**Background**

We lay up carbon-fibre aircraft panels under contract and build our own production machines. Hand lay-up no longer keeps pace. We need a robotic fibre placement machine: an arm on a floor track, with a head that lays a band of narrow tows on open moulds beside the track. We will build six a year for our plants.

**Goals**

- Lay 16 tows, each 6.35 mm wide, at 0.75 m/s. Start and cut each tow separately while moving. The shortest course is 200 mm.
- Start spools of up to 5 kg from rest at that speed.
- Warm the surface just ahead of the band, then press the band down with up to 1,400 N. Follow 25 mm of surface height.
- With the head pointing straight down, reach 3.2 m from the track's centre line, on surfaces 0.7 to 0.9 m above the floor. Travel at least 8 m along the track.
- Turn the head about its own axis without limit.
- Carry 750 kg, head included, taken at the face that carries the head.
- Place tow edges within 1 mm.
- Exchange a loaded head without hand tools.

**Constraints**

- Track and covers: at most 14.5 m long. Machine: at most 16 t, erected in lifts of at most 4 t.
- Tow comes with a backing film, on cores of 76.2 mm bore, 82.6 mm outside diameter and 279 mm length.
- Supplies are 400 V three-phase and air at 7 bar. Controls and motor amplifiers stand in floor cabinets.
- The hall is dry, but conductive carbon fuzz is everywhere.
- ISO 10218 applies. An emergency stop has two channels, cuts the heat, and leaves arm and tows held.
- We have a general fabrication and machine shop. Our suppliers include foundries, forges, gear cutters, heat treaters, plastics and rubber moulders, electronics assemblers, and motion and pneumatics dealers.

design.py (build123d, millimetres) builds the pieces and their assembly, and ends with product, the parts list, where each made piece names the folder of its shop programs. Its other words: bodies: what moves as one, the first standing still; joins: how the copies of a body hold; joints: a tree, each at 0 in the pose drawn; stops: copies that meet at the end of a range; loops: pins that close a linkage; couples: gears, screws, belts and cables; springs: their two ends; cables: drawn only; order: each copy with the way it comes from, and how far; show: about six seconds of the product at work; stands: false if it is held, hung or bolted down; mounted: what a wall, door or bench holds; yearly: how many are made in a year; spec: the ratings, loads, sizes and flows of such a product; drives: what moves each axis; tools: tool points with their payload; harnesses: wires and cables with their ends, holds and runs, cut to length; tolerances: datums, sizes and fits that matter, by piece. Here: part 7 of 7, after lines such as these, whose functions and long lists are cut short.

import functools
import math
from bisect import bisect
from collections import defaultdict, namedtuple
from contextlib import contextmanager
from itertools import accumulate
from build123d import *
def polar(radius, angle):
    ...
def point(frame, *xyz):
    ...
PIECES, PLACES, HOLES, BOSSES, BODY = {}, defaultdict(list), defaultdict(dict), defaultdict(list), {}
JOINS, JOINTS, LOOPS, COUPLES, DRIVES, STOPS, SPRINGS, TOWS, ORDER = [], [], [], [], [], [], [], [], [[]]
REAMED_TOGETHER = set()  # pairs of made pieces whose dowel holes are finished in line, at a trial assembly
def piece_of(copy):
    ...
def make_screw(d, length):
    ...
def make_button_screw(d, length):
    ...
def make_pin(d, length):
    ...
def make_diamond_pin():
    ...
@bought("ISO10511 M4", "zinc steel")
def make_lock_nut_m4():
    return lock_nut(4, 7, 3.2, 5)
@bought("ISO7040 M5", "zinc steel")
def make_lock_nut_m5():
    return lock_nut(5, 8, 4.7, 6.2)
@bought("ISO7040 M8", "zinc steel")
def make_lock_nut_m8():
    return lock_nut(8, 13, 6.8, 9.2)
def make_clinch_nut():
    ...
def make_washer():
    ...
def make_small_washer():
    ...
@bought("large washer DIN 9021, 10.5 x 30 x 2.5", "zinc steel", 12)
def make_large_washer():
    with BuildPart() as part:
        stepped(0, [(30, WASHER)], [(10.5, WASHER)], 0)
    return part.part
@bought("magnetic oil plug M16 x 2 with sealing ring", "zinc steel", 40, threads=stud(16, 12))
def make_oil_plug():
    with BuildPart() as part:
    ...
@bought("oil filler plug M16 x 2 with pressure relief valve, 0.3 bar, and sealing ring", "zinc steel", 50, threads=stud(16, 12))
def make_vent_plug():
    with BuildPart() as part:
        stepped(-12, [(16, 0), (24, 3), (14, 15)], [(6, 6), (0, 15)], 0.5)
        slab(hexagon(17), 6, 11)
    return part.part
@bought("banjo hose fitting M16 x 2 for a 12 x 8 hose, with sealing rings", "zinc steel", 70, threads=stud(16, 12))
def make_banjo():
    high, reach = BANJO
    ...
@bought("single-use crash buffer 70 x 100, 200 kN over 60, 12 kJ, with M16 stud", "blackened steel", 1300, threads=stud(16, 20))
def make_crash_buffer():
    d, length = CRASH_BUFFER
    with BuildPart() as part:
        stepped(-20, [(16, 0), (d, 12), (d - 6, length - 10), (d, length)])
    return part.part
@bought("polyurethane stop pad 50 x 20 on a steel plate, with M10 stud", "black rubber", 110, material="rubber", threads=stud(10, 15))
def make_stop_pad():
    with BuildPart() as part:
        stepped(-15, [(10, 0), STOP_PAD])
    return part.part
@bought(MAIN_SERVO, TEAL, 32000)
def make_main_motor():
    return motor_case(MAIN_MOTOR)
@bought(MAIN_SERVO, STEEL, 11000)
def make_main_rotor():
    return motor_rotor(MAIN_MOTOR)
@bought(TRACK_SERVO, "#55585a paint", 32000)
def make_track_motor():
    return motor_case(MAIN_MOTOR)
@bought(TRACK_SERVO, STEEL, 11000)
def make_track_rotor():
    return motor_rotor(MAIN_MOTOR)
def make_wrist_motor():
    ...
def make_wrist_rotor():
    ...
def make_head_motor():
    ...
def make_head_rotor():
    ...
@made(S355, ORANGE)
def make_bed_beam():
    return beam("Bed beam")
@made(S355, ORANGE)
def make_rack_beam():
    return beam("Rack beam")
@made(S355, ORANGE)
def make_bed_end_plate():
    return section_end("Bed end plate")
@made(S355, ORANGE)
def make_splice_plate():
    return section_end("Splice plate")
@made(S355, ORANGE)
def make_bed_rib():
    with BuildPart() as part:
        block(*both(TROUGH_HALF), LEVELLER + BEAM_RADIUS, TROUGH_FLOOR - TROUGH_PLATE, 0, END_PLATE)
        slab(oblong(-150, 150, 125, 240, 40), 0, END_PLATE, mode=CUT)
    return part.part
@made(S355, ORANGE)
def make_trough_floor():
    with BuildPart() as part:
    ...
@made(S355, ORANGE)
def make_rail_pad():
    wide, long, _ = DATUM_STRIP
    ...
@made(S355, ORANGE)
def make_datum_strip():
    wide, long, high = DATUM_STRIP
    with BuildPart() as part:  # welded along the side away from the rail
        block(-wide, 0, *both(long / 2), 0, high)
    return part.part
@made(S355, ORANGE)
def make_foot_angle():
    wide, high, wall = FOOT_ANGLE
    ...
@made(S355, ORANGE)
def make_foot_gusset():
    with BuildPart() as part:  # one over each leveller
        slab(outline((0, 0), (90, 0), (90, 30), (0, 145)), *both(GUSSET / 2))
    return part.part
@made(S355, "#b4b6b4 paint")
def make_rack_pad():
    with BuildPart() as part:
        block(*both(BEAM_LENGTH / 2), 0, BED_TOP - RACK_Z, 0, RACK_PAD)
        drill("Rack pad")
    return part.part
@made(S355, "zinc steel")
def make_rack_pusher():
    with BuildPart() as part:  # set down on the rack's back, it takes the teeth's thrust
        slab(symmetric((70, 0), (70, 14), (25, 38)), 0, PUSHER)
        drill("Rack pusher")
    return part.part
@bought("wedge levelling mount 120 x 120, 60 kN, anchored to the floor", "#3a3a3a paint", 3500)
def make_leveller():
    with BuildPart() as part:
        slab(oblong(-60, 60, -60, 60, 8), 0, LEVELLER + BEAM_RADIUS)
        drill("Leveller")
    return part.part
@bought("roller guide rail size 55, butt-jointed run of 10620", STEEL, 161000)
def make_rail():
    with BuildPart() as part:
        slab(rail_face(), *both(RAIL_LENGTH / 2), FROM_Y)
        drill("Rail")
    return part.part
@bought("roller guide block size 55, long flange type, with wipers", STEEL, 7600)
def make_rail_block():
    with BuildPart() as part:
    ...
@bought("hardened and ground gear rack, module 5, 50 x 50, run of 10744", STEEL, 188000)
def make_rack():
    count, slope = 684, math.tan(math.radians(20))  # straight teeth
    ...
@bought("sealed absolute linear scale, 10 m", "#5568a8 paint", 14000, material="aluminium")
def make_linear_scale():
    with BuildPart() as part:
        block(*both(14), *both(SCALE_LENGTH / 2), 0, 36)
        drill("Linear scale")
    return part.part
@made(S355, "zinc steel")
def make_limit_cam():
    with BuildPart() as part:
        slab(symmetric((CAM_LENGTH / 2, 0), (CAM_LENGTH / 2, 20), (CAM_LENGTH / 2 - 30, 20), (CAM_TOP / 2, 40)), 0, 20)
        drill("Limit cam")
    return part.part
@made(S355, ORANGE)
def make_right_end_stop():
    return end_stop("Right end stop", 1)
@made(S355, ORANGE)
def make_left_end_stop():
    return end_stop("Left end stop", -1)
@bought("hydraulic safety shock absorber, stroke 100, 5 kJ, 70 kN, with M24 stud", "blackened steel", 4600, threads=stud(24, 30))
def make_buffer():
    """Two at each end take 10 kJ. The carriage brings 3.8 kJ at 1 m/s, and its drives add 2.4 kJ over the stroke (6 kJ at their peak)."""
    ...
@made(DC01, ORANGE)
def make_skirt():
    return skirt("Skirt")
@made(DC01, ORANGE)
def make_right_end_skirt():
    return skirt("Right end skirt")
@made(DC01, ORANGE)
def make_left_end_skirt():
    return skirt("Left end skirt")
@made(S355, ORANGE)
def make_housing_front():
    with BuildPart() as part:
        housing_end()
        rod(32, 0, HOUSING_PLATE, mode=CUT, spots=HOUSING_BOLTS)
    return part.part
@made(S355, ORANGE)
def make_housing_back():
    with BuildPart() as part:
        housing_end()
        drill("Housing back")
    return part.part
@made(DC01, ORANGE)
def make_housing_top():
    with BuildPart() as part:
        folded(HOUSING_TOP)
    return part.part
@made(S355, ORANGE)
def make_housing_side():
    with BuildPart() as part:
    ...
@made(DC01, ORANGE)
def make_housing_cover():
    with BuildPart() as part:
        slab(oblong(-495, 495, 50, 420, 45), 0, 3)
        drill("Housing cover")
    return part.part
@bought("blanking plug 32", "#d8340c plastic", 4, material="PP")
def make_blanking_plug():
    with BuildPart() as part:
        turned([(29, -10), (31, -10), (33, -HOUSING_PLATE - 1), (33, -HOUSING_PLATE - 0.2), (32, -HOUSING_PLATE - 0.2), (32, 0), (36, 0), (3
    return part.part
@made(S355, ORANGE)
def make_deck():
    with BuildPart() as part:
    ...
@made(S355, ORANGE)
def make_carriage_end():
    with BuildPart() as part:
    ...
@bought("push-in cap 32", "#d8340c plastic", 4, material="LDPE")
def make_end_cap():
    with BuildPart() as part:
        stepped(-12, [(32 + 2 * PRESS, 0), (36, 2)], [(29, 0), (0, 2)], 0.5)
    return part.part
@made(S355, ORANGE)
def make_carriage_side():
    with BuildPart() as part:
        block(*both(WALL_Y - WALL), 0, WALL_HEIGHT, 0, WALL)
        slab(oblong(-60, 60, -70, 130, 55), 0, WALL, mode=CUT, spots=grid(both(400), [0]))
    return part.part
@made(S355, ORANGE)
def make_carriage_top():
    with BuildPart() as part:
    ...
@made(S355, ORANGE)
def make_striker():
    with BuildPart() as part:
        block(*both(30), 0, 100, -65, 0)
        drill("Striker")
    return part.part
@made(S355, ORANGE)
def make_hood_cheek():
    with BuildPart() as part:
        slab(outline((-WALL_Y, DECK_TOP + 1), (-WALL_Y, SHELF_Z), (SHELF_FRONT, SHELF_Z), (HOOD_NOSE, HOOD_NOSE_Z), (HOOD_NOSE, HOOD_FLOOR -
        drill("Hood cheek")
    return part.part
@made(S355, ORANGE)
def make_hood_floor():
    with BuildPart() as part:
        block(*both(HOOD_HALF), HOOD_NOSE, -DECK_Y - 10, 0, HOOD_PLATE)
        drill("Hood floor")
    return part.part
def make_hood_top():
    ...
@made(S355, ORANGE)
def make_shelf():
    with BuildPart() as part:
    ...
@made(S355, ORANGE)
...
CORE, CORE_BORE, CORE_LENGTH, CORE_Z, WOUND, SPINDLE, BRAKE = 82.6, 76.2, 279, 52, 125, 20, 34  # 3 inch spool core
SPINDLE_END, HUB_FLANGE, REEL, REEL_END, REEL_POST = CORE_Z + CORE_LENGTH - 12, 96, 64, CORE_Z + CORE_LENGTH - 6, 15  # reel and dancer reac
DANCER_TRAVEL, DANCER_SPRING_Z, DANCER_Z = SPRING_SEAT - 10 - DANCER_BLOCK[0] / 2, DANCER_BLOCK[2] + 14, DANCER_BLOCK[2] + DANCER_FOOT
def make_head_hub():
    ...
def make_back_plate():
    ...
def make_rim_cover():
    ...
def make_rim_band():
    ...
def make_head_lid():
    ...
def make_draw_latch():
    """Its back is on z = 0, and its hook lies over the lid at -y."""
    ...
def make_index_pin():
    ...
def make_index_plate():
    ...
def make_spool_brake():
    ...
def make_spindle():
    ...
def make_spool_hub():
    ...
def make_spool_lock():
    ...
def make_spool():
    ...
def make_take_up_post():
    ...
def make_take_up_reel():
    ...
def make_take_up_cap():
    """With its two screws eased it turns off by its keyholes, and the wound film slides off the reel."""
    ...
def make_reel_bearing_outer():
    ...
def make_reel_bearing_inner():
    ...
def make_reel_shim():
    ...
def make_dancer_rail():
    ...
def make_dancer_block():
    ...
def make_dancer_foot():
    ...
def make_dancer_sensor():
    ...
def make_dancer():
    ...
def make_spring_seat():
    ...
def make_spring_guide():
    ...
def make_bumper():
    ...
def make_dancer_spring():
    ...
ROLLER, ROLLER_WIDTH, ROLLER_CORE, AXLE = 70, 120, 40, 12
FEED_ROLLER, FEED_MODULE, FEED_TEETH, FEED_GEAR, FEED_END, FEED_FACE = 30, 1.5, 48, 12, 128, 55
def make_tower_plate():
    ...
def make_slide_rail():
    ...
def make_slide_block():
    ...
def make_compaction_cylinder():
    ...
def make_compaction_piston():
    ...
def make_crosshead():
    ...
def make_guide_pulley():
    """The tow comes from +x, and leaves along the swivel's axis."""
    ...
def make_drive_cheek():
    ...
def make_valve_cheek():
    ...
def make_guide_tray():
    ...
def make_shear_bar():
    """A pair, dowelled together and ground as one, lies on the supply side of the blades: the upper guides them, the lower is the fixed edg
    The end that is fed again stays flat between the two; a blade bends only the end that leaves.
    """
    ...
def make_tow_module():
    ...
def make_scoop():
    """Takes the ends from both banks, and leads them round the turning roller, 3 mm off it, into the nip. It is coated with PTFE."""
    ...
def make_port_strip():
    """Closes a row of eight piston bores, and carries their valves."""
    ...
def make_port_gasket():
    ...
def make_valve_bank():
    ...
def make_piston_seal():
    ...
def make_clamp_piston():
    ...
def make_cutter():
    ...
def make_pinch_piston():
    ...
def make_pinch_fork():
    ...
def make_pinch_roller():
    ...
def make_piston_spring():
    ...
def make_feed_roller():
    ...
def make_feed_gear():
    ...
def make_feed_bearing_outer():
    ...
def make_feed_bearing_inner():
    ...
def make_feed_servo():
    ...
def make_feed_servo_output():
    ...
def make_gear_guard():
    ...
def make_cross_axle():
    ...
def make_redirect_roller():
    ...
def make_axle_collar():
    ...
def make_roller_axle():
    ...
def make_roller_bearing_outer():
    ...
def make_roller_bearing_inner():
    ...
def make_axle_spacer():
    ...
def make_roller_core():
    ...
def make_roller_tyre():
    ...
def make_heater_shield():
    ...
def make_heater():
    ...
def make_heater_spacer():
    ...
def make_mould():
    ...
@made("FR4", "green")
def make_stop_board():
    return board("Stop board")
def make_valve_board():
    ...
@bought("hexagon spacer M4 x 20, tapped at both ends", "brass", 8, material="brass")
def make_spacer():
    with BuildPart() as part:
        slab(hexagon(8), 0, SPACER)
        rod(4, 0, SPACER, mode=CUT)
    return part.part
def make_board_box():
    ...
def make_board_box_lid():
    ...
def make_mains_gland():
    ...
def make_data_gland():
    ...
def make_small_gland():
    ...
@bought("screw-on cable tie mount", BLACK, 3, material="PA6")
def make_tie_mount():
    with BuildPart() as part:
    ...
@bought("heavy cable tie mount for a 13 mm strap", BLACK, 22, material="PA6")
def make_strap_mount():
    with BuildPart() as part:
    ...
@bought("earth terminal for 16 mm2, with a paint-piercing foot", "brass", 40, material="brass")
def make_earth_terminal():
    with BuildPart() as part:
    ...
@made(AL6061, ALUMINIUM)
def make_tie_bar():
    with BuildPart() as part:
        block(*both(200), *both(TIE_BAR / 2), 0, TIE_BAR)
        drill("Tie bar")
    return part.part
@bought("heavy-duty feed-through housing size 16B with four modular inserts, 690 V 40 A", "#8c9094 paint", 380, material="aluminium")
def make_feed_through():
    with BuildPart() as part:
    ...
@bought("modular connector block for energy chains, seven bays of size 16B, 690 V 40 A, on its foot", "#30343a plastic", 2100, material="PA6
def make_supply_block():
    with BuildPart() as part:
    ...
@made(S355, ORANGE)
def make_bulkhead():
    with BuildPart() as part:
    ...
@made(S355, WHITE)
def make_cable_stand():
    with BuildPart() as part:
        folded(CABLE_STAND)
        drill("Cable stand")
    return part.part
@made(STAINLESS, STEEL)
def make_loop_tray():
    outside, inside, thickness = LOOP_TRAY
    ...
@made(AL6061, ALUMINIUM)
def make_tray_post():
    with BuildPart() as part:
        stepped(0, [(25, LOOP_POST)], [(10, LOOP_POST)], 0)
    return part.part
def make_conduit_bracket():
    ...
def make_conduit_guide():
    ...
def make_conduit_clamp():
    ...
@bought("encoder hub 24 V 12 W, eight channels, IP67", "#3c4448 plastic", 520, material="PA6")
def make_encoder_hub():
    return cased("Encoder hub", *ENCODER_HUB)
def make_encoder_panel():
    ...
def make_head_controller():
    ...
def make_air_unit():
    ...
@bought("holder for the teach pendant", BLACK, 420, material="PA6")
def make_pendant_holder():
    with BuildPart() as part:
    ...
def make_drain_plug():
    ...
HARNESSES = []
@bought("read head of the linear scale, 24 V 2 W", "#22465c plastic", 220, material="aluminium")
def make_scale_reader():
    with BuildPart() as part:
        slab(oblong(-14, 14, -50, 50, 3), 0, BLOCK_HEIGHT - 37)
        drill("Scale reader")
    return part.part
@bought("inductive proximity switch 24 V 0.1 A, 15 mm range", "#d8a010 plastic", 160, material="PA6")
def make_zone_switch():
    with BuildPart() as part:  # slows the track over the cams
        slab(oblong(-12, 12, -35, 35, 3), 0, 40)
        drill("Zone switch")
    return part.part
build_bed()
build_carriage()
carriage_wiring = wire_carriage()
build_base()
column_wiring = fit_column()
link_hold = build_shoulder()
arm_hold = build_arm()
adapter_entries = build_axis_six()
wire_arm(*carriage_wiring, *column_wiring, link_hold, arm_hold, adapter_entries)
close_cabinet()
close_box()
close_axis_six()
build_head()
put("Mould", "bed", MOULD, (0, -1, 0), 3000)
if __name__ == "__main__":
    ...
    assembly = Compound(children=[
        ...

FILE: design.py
        *[place * make_lug_pin() for place in PLACES["Lug pin"]],  # Lug pin
        *[place * make_trunnion_cover() for place in PLACES["Trunnion cover"]],  # Trunnion cover
        *[place * make_screw(12, 40) for place in PLACES["Screw M12x40"]],  # Screw M12x40
        *[place * make_arm_housing() for place in PLACES["Arm housing"]],  # Arm housing
        *[place * make_shaft_bearing_outer() for place in PLACES["Shaft bearing outer"]],  # Shaft bearing outer
        *[place * make_shaft_bearing_inner() for place in PLACES["Shaft bearing inner"]],  # Shaft bearing inner
        *[place * make_elbow_reducer() for place in PLACES["Elbow reducer"]],  # Elbow reducer
        *[place * make_elbow_reducer_output() for place in PLACES["Elbow reducer output"]],  # Elbow reducer output
        *[place * make_elbow_reducer_input() for place in PLACES["Elbow reducer input"]],  # Elbow reducer input
        *[place * make_elbow_shaft() for place in PLACES["Elbow shaft"]],  # Elbow shaft
        *[place * make_seal_carrier() for place in PLACES["Seal carrier"]],  # Seal carrier
        *[place * make_shaft_seal() for place in PLACES["Shaft seal"]],  # Shaft seal
        *[place * make_screw(16, 70) for place in PLACES["Screw M16x70"]],  # Screw M16x70
        *[place * make_screw(8, 25) for place in PLACES["Screw M8x25"]],  # Screw M8x25
        *[place * make_elbow_scale() for place in PLACES["Elbow scale"]],  # Elbow scale
        *[place * make_tube_bearing_outer() for place in PLACES["Tube bearing outer"]],  # Tube bearing outer
        *[place * make_tube_bearing_inner() for place in PLACES["Tube bearing inner"]],  # Tube bearing inner
        *[place * make_roll_reducer() for place in PLACES["Roll reducer"]],  # Roll reducer
        *[place * make_roll_reducer_output() for place in PLACES["Roll reducer output"]],  # Roll reducer output
        *[place * make_roll_reducer_input() for place in PLACES["Roll reducer input"]],  # Roll reducer input
        *[place * make_forearm() for place in PLACES["Forearm"]],  # Forearm
        *[place * make_screw(16, 200) for place in PLACES["Screw M16x200"]],  # Screw M16x200
        *[place * make_roll_tube() for place in PLACES["Roll tube"]],  # Roll tube
        *[place * make_shaft_bush() for place in PLACES["Shaft bush"]],  # Shaft bush
        *[place * make_tube_seal() for place in PLACES["Tube seal"]],  # Tube seal
        *[place * make_needle_bearing() for place in PLACES["Needle bearing"]],  # Needle bearing
        *[place * make_screw(12, 140) for place in PLACES["Screw M12x140"]],  # Screw M12x140
        *[place * make_roll_scale() for place in PLACES["Roll scale"]],  # Roll scale
        *[place * make_read_head_block() for place in PLACES["Read head block"]],  # Read head block
        *[place * make_wrist_housing() for place in PLACES["Wrist housing"]],  # Wrist housing
        *[place * make_nose_seal() for place in PLACES["Nose seal"]],  # Nose seal
        *[place * make_tilt_shaft() for place in PLACES["Tilt shaft"]],  # Tilt shaft
        *[place * make_mitre_gear() for place in PLACES["Mitre gear"]],  # Mitre gear
        *[place * make_pin(8, 50) for place in PLACES["Pin 8x50"]],  # Pin 8x50
        *[place * make_pot_cap() for place in PLACES["Pot cap"]],  # Pot cap
        *[place * make_yoke() for place in PLACES["Yoke"]],  # Yoke
        *[place * make_tilt_scale() for place in PLACES["Tilt scale"]],  # Tilt scale
        *[place * make_yoke_seal() for place in PLACES["Yoke seal"]],  # Yoke seal
        *[place * make_wrist_bearing_outer() for place in PLACES["Wrist bearing outer"]],  # Wrist bearing outer
        *[place * make_wrist_bearing_inner() for place in PLACES["Wrist bearing inner"]],  # Wrist bearing inner
        *[place * make_wrist_trunnion() for place in PLACES["Wrist trunnion"]],  # Wrist trunnion
        *[place * make_screw(10, 35) for place in PLACES["Screw M10x35"]],  # Screw M10x35
        *[place * make_oil_sleeve() for place in PLACES["Oil sleeve"]],  # Oil sleeve
        *[place * make_pin(12, 40) for place in PLACES["Pin 12x40"]],  # Pin 12x40
        *[place * make_tilt_reducer() for place in PLACES["Tilt reducer"]],  # Tilt reducer
        *[place * make_tilt_reducer_output() for place in PLACES["Tilt reducer output"]],  # Tilt reducer output
        *[place * make_tilt_reducer_input() for place in PLACES["Tilt reducer input"]],  # Tilt reducer input
        *[place * make_screw(16, 150) for place in PLACES["Screw M16x150"]],  # Screw M16x150
        *[place * make_wrist_cover() for place in PLACES["Wrist cover"]],  # Wrist cover
        *[place * make_small_washer() for place in PLACES["Small washer"]],  # Small washer
        *[place * make_screw(10, 100) for place in PLACES["Screw M10x100"]],  # Screw M10x100
        *[place * make_screw(12, 60) for place in PLACES["Screw M12x60"]],  # Screw M12x60
        *[place * make_tilt_wheel() for place in PLACES["Tilt wheel"]],  # Tilt wheel
        *[place * make_pin(8, 40) for place in PLACES["Pin 8x40"]],  # Pin 8x40
        *[place * make_pin(10, 32) for place in PLACES["Pin 10x32"]],  # Pin 10x32
        *[place * make_motor_plate() for place in PLACES["Motor plate"]],  # Motor plate
        *[place * make_screw(10, 30) for place in PLACES["Screw M10x30"]],  # Screw M10x30
        *[place * make_wrist_motor() for place in PLACES["Wrist motor"]],  # Wrist motor
        *[place * make_wrist_rotor() for place in PLACES["Wrist rotor"]],  # Wrist rotor
        *[place * make_link_cover() for place in PLACES["Link cover"]],  # Link cover
        *[place * make_link_cover_frame() for place in PLACES["Link cover frame"]],  # Link cover frame
        *[place * make_button_screw(6, 20) for place in PLACES["Button screw M6x20"]],  # Button screw M6x20
        *[place * make_box_floor() for place in PLACES["Box floor"]],  # Box floor
        *[place * make_box_post() for place in PLACES["Box post"]],  # Box post
        *[place * make_box_wall() for place in PLACES["Box wall"]],  # Box wall
        *[place * make_box_rib() for place in PLACES["Box rib"]],  # Box rib
        *[place * make_box_lug() for place in PLACES["Box lug"]],  # Box lug
        *[place * make_screw(10, 25) for place in PLACES["Screw M10x25"]],  # Screw M10x25
        *[place * make_wrist_adapter() for place in PLACES["Wrist adapter"]],  # Wrist adapter
        *[place * make_adapter_cap() for place in PLACES["Adapter cap"]],  # Adapter cap
        *[place * make_hose_grommet() for place in PLACES["Hose grommet"]],  # Hose grommet
        *[place * make_mains_gland() for place in PLACES["Mains gland"]],  # Mains gland
        *[place * make_data_gland() for place in PLACES["Data gland"]],  # Data gland
        *[place * make_pin(10, 24) for place in PLACES["Pin 10x24"]],  # Pin 10x24
        *[place * make_belt_plate() for place in PLACES["Belt plate"]],  # Belt plate
        *[place * make_air_union() for place in PLACES["Air union"]],  # Air union
        *[place * make_screw(6, 30) for place in PLACES["Screw M6x30"]],  # Screw M6x30
        *[place * make_core_plug() for place in PLACES["Core plug"]],  # Core plug
        *[place * make_air_fitting() for place in PLACES["Air fitting"]],  # Air fitting
        *[place * make_union_seal() for place in PLACES["Union seal"]],  # Union seal
        *[place * make_glide_ring() for place in PLACES["Glide ring"]],  # Glide ring
        *[place * make_power_ring_stator() for place in PLACES["Power ring stator"]],  # Power ring stator
        *[place * make_power_ring_rotor() for place in PLACES["Power ring rotor"]],  # Power ring rotor
        *[place * make_screw(5, 25) for place in PLACES["Screw M5x25"]],  # Screw M5x25
        *[place * make_signal_ring_stator() for place in PLACES["Signal ring stator"]],  # Signal ring stator
        *[place * make_signal_ring_rotor() for place in PLACES["Signal ring rotor"]],  # Signal ring rotor
        *[place * make_head_sprocket() for place in PLACES["Head sprocket"]],  # Head sprocket
        *[place * make_pin(8, 12) for place in PLACES["Pin 8x12"]],  # Pin 8x12
        *[place * make_roller_ring_outer() for place in PLACES["Roller ring outer"]],  # Roller ring outer
        *[place * make_roller_ring_inner() for place in PLACES["Roller ring inner"]],  # Roller ring inner
        *[place * make_screw(10, 45) for place in PLACES["Screw M10x45"]],  # Screw M10x45
        *[place * make_screw(10, 70) for place in PLACES["Screw M10x70"]],  # Screw M10x70
        *[place * make_tension_plate() for place in PLACES["Tension plate"]],  # Tension plate
        *[place * make_washer() for place in PLACES["Washer"]],  # Washer
        *[place * make_jack_block() for place in PLACES["Jack block"]],  # Jack block
        *[place * make_screw(6, 35) for place in PLACES["Screw M6x35"]],  # Screw M6x35
        *[place * make_head_gearbox() for place in PLACES["Head gearbox"]],  # Head gearbox
        *[place * make_head_gearbox_output() for place in PLACES["Head gearbox output"]],  # Head gearbox output
        *[place * make_head_gearbox_input() for place in PLACES["Head gearbox input"]],  # Head gearbox input
        *[place * make_head_motor() for place in PLACES["Head motor"]],  # Head motor
        *[place * make_head_rotor() for place in PLACES["Head rotor"]],  # Head rotor
        *[place * make_drive_sprocket() for place in PLACES["Drive sprocket"]],  # Drive sprocket
        *[place * make_toothed_belt() for place in PLACES["Toothed belt"]],  # Toothed belt
        *[place * make_belt_flange() for place in PLACES["Belt flange"]],  # Belt flange
        *[place * make_screw(10, 90) for place in PLACES["Screw M10x90"]],  # Screw M10x90
        *[place * make_head_scale() for place in PLACES["Head scale"]],  # Head scale
        *[place * make_read_head_post() for place in PLACES["Read head post"]],  # Read head post
        *[place * make_return_rail() for place in PLACES["Return rail"]],  # Return rail
        *[place * make_slide_block() for place in PLACES["Slide block"]],  # Slide block
        *[place * make_bumper() for place in PLACES["Bumper"]],  # Bumper
        *[place * make_button_screw(4, 35) for place in PLACES["Button screw M4x35"]],  # Button screw M4x35
        *[place * make_conduit_collar() for place in PLACES["Conduit collar"]],  # Conduit collar
        *[place * make_screw(4, 12) for place in PLACES["Screw M4x12"]],  # Screw M4x12
        *[place * make_collar_cap() for place in PLACES["Collar cap"]],  # Collar cap
        *[place * make_return_spring() for place in PLACES["Return spring"]],  # Return spring
        *[place * make_conduit_guide() for place in PLACES["Conduit guide"]],  # Conduit guide
        *[place * make_button_screw(8, 30) for place in PLACES["Button screw M8x30"]],  # Button screw M8x30
        *[place * make_encoder_panel() for place in PLACES["Encoder panel"]],  # Encoder panel
        *[place * make_drain_plug() for place in PLACES["Drain plug"]],  # Drain plug
        *[place * make_conduit_bracket() for place in PLACES["Conduit bracket"]],  # Conduit bracket
        *[place * make_conduit_clamp() for place in PLACES["Conduit clamp"]],  # Conduit clamp
        *[place * make_hood_top() for place in PLACES["Hood top"]],  # Hood top
        *[place * make_button_screw(5, 16) for place in PLACES["Button screw M5x16"]],  # Button screw M5x16
        *[place * make_cabinet_door() for place in PLACES["Cabinet door"]],  # Cabinet door
        *[place * make_stop_button() for place in PLACES["Stop button"]],  # Stop button
        *[place * make_stop_button_nut() for place in PLACES["Stop button nut"]],  # Stop button nut
        *[place * make_door_lock() for place in PLACES["Door lock"]],  # Door lock
        *[place * make_box_lid() for place in PLACES["Box lid"]],  # Box lid
        *[place * make_yoke_horn() for place in PLACES["Yoke horn"]],  # Yoke horn
        *[place * make_port_seal() for place in PLACES["Port seal"]],  # Port seal
        *[place * make_diamond_pin() for place in PLACES["Diamond pin"]],  # Diamond pin
        *[place * make_changer_cone() for place in PLACES["Changer cone"]],  # Changer cone
        *[place * make_screw(12, 50) for place in PLACES["Screw M12x50"]],  # Screw M12x50
        *[place * make_screw(5, 45) for place in PLACES["Screw M5x45"]],  # Screw M5x45
        *[place * make_changer_master() for place in PLACES["Changer master"]],  # Changer master
        *[place * make_changer_cam() for place in PLACES["Changer cam"]],  # Changer cam
        *[place * make_changer_ball() for place in PLACES["Changer ball"]],  # Changer ball
        *[place * make_screw(12, 70) for place in PLACES["Screw M12x70"]],  # Screw M12x70
        *[place * make_belt_cover_wall() for place in PLACES["Belt cover wall"]],  # Belt cover wall
        *[place * make_lid_boss() for place in PLACES["Lid boss"]],  # Lid boss
        *[place * make_long_belt_lid() for place in PLACES["Long belt lid"]],  # Long belt lid
        *[place * make_button_screw(4, 8) for place in PLACES["Button screw M4x8"]],  # Button screw M4x8
        *[place * make_short_belt_lid() for place in PLACES["Short belt lid"]],  # Short belt lid
        *[place * make_back_plate() for place in PLACES["Back plate"]],  # Back plate
        *[place * make_head_hub() for place in PLACES["Head hub"]],  # Head hub
        *[place * make_changer_tool() for place in PLACES["Changer tool"]],  # Changer tool
        *[place * make_screw(12, 55) for place in PLACES["Screw M12x55"]],  # Screw M12x55
        *[place * make_tower_plate() for place in PLACES["Tower plate"]],  # Tower plate
        *[place * make_slide_rail() for place in PLACES["Slide rail"]],  # Slide rail
        *[place * make_screw(8, 35) for place in PLACES["Screw M8x35"]],  # Screw M8x35
        *[place * make_valve_cheek() for place in PLACES["Valve cheek"]],  # Valve cheek
        *[place * make_feed_bearing_outer() for place in PLACES["Feed bearing outer"]],  # Feed bearing outer
        *[place * make_feed_bearing_inner() for place in PLACES["Feed bearing inner"]],  # Feed bearing inner
        *[place * make_tow_module() for place in PLACES["Tow module"]],  # Tow module
        *[place * make_pin(5, 28) for place in PLACES["Pin 5x28"]],  # Pin 5x28
        *[place * make_shear_bar() for place in PLACES["Shear bar"]],  # Shear bar
        *[place * make_screw(4, 40) for place in PLACES["Screw M4x40"]],  # Screw M4x40
        *[place * make_piston_spring() for place in PLACES["Piston spring"]],  # Piston spring
        *[place * make_cutter() for place in PLACES["Cutter"]],  # Cutter
        *[place * make_piston_seal() for place in PLACES["Piston seal"]],  # Piston seal
        *[place * make_port_gasket() for place in PLACES["Port gasket"]],  # Port gasket
        *[place * make_port_strip() for place in PLACES["Port strip"]],  # Port strip
        *[place * make_valve_bank() for place in PLACES["Valve bank"]],  # Valve bank
        *[place * make_screw(5, 55) for place in PLACES["Screw M5x55"]],  # Screw M5x55
        *[place * make_pinch_piston() for place in PLACES["Pinch piston"]],  # Pinch piston
        *[place * make_pinch_fork() for place in PLACES["Pinch fork"]],  # Pinch fork
        *[place * make_pinch_roller() for place in PLACES["Pinch roller"]],  # Pinch roller
        *[place * make_pin(3, 12) for place in PLACES["Pin 3x12"]],  # Pin 3x12
        *[place * make_clamp_piston() for place in PLACES["Clamp piston"]],  # Clamp piston
        *[place * make_guide_tray() for place in PLACES["Guide tray"]],  # Guide tray
        *[place * make_button_screw(4, 6) for place in PLACES["Button screw M4x6"]],  # Button screw M4x6
        *[place * make_button_screw(4, 16) for place in PLACES["Button screw M4x16"]],  # Button screw M4x16
        *[place * make_feed_roller() for place in PLACES["Feed roller"]],  # Feed roller
        *[place * make_scoop() for place in PLACES["Scoop"]],  # Scoop
        *[place * make_button_screw(4, 10) for place in PLACES["Button screw M4x10"]],  # Button screw M4x10
        *[place * make_compaction_cylinder() for place in PLACES["Compaction cylinder"]],  # Compaction cylinder
        *[place * make_compaction_piston() for place in PLACES["Compaction piston"]],  # Compaction piston
        *[place * make_crosshead() for place in PLACES["Crosshead"]],  # Crosshead
        *[place * make_guide_pulley() for place in PLACES["Guide pulley"]],  # Guide pulley
        *[place * make_cross_axle() for place in PLACES["Cross axle"]],  # Cross axle
        *[place * make_axle_collar() for place in PLACES["Axle collar"]],  # Axle collar
        *[place * make_redirect_roller() for place in PLACES["Redirect roller"]],  # Redirect roller
        *[place * make_roller_core() for place in PLACES["Roller core"]],  # Roller core
        *[place * make_roller_tyre() for place in PLACES["Roller tyre"]],  # Roller tyre
        *[place * make_roller_bearing_outer() for place in PLACES["Roller bearing outer"]],  # Roller bearing outer
        *[place * make_roller_bearing_inner() for place in PLACES["Roller bearing inner"]],  # Roller bearing inner
        *[place * make_roller_axle() for place in PLACES["Roller axle"]],  # Roller axle
        *[place * make_axle_spacer() for place in PLACES["Axle spacer"]],  # Axle spacer
        *[place * make_drive_cheek() for place in PLACES["Drive cheek"]],  # Drive cheek
        *[place * make_screw(6, 25) for place in PLACES["Screw M6x25"]],  # Screw M6x25
        *[place * make_feed_gear() for place in PLACES["Feed gear"]],  # Feed gear
        *[place * make_pin(4, 20) for place in PLACES["Pin 4x20"]],  # Pin 4x20
        *[place * make_gear_guard() for place in PLACES["Gear guard"]],  # Gear guard
        *[place * make_screw(4, 30) for place in PLACES["Screw M4x30"]],  # Screw M4x30
        *[place * make_feed_servo() for place in PLACES["Feed servo"]],  # Feed servo
        *[place * make_feed_servo_output() for place in PLACES["Feed servo output"]],  # Feed servo output
        *[place * make_heater_shield() for place in PLACES["Heater shield"]],  # Heater shield
        *[place * make_heater_spacer() for place in PLACES["Heater spacer"]],  # Heater spacer
        *[place * make_heater() for place in PLACES["Heater"]],  # Heater
        *[place * make_screw(5, 20) for place in PLACES["Screw M5x20"]],  # Screw M5x20
        *[place * make_dancer_rail() for place in PLACES["Dancer rail"]],  # Dancer rail
        *[place * make_dancer_block() for place in PLACES["Dancer block"]],  # Dancer block
        *[place * make_spring_seat() for place in PLACES["Spring seat"]],  # Spring seat
        *[place * make_screw(4, 35) for place in PLACES["Screw M4x35"]],  # Screw M4x35
        *[place * make_dancer_foot() for place in PLACES["Dancer foot"]],  # Dancer foot
        *[place * make_screw(3, 40) for place in PLACES["Screw M3x40"]],  # Screw M3x40
        *[place * make_dancer() for place in PLACES["Dancer"]],  # Dancer
        *[place * make_dancer_sensor() for place in PLACES["Dancer sensor"]],  # Dancer sensor
        *[place * make_screw(4, 25) for place in PLACES["Screw M4x25"]],  # Screw M4x25
        *[place * make_dancer_spring() for place in PLACES["Dancer spring"]],  # Dancer spring
        *[place * make_spring_guide() for place in PLACES["Spring guide"]],  # Spring guide
        *[place * make_spool_brake() for place in PLACES["Spool brake"]],  # Spool brake
        *[place * make_spindle() for place in PLACES["Spindle"]],  # Spindle
        *[place * make_spool_hub() for place in PLACES["Spool hub"]],  # Spool hub
        *[place * make_take_up_post() for place in PLACES["Take up post"]],  # Take up post
        *[place * make_reel_shim() for place in PLACES["Reel shim"]],  # Reel shim
        *[place * make_take_up_reel() for place in PLACES["Take up reel"]],  # Take up reel
        *[place * make_reel_bearing_outer() for place in PLACES["Reel bearing outer"]],  # Reel bearing outer
        *[place * make_reel_bearing_inner() for place in PLACES["Reel bearing inner"]],  # Reel bearing inner
        *[place * make_take_up_cap() for place in PLACES["Take up cap"]],  # Take up cap
        *[place * make_spool() for place in PLACES["Spool"]],  # Spool
        *[place * make_spool_lock() for place in PLACES["Spool lock"]],  # Spool lock
        *[place * make_button_screw(8, 45) for place in PLACES["Button screw M8x45"]],  # Button screw M8x45
        *[place * make_index_plate() for place in PLACES["Index plate"]],  # Index plate
        *[place * make_index_pin() for place in PLACES["Index pin"]],  # Index pin
        *[place * make_head_controller() for place in PLACES["Head controller"]],  # Head controller
        *[place * make_air_unit() for place in PLACES["Air unit"]],  # Air unit
        *[place * make_board_box() for place in PLACES["Board box"]],  # Board box
        *[place * make_valve_board() for place in PLACES["Valve board"]],  # Valve board
        *[place * make_small_gland() for place in PLACES["Small gland"]],  # Small gland
        *[place * make_board_box_lid() for place in PLACES["Board box lid"]],  # Board box lid
        *[place * make_rim_cover() for place in PLACES["Rim cover"]],  # Rim cover
        *[place * make_clinch_nut() for place in PLACES["Clinch nut"]],  # Clinch nut
        *[place * make_rim_band() for place in PLACES["Rim band"]],  # Rim band
        *[place * make_button_screw(6, 16) for place in PLACES["Button screw M6x16"]],  # Button screw M6x16
        *[place * make_head_lid() for place in PLACES["Head lid"]],  # Head lid
        *[place * make_draw_latch() for place in PLACES["Draw latch"]],  # Draw latch
        *[place * make_mould() for place in PLACES["Mould"]],  # Mould
    ])

for name, entry in PIECES.items():
    if taps := [h for h in HOLES[name].values() if h.kind == "tap" and "bought" in entry]:
        entry["threads"] = [*entry.get("threads", []), *({"male": False, "d": h.d, "pitch": h.pitch, "from": h.at, "to": list(Vector(h.at) + Vector(h.along) * h.depth)} for h in taps)]


def move_to(seconds, track, *axes):
    return {"move": {"track": track, **{f"axis {k + 1}": angle for k, angle in enumerate(axes)}}, "seconds": seconds}


def lanes(**values):
    return {f"{word} {k + 1}": value for word, value in values.items() for k in range(len(LANES))}


def laying(step, tow):
    """The step with the roller on the mould, when so much tow has run off in all."""
    turning = {"roller": -math.degrees(2 * tow / ROLLER), "feed 1": math.degrees(2 * tow / FEED_ROLLER), **lanes(dancer=DANCER_TRAVEL / 2, pinch=0)}
    for k, (_, way) in enumerate(LANES):
        turning |= {f"spool {k + 1}": way * math.degrees(2 * tow / WOUND), f"take-up {k + 1}": -way * math.degrees(2 * tow / REEL)}
    return {**step, "move": step["move"] | turning, "steady": True}


ADD_TOWS, CUT_TOWS = ({"move": lanes(**rams), "seconds": 0.1} for rams in (dict(cutter=0, clamp=0, pinch=2), dict(cutter=4, clamp=2, dancer=0)))
SHOW = [
    # A course along the mould
    move_to(0.4, 0, 1, -5.9, 2.3, -2.2, 2, 0),
    move_to(1.5, -1500, 0.7, -5.8, 4.1, -2.1, 0.3, -116),
    move_to(0.4, -1500, 0.6, -2.42, 4.4, -2.2, -3.4, -116),
    ADD_TOWS,
    laying(move_to(2, 500), 2000),
    CUT_TOWS,
    move_to(0.3, 500, 0.7, -5.8, 4.1, -2.1, 0.3, -116),
    # A course across it
    move_to(0.7, 0, -4.5, 1.1, -8.8, -3.2, 1.4, -31),
    move_to(0.3, 0, -4.6, 4.65, -9.35, -3.3, -1.6, -31),
    ADD_TOWS,
    laying(move_to(0.4, 0, -3.5, -2.7, 4.5, -2.3, -4.5, -30), 2300),
    laying(move_to(0.4, 0, -2.2, -9.3, 16.25, -0.9, -6.1, -30), 2600),
    laying(move_to(0.4, 0, -0.7, -15.65, 26.7, 0.7, -6.7, -29), 2900),
    CUT_TOWS,
    move_to(0.3, 0, -0.8, -20.2, 25.1, 0.6, -0.5, -29),
    # The creel is turned to the operator, and back
    move_to(1.4, 0, 12, -35, 15, 45, -45, 150),
    move_to(1.4, 0, 1, -5.9, 2.3, -2.2, 2, 0),
]

# Supply. The CNC, amplifiers, contactors and fuses stand in floor cabinets; their cables end at the supply block.
#   400 V, 29 A each: six amplifiers, by "Axis 1 supply" to "Axis 3 supply" and "Arm cable set", to motors 1a to 3b; two by "Track drives".
#   400 V, 22 A, 22 A and 17 A: three amplifiers, by "Wrist supply" and "Arm cable set", to motors 4 to 6.
#   24 V, 1.3 A each: every amplifier's brake output, on a pair in its motor cable.
#   24 V, 1.6 A, 2.7 A and 3.4 A, each on a 2.5 mm2 pair: three encoder hubs (carriage, column, arm), which feed and read the motor encoders and the scales.
#   24 V, 0.5 A: "Stop circuit" to the stop board. The button opens both channels of the contactors; the board drives the stack light and reads the zone switch.
#   230 V, 17 A behind a 20 A breaker: the transformer, through the power slip ring and the changer, to the head controller, which switches the heater and feeds the feed servo.
#   24 V, 0.5 A: the safety relay's two channels, by "Track drives", to the two contactors in that 230 V line; their mirror contacts report back. A stop or a head change opens them.
#   24 V, 5 A: the supply in the transformer's enclosure, on two more cores and rings beside the 230 V. It stays on in a stop, so the clamps keep the tows. From the head controller
#     it goes to the two valve boards (24 valves each), the air unit, and by "Spool bus" to the brakes' valves, each with its dancer's sensor.
#   Earth: a core in every power cable, which bonds each casting by its motors; bed, carriage and head have a terminal and a lead of their own.
#   Air, 7 bar: through the union and the changer to the air unit, and on to valve banks (12 bar), compaction cylinder and the spool brakes' own valves.
product = {
    "name": "Robotic fibre placement machine on a floor track",
    "yearly": 6,
    "pieces": PIECES,
    "bodies": {body: [copy for copy in BODY if BODY[copy] == body] for body in dict.fromkeys(BODY.values())},
    "joins": JOINS,
    "joints": JOINTS,
    "stops": STOPS,
    "loops": LOOPS,
    "couples": COUPLES,
    "drives": DRIVES,
    "springs": SPRINGS,
    "cables": TOWS,
    "tools": [{"on": "Changer master-1", "at": point(TOOL, 0, 0, CHANGER_FACE), "payload_kg": 750}],
    "harnesses": HARNESSES,
    "tolerances": {"together": [list(pair) for pair in sorted(REAMED_TOGETHER)]},
    "order": ORDER[0],
    "show": SHOW,
    "spec": {
        "grams": 14_000_000,
        "volts": 400,
        "flows": [{"of": "air", "bar": 7, "in": point(SIX, *polar(INLET_SEAT + 10, ADAPTER_PORTS[0]), AIR_INLET_Z), "out": point(SIX, SPROCKET_AIR, 0, MASTER_Z + 10), "bore": 5}],
    },
    "stands": False,
    "mounted": [copy for copy in BODY if piece_of(copy) in ("Leveller", "Mould")],  # the levellers are anchored; the mould only stands on the floor
}
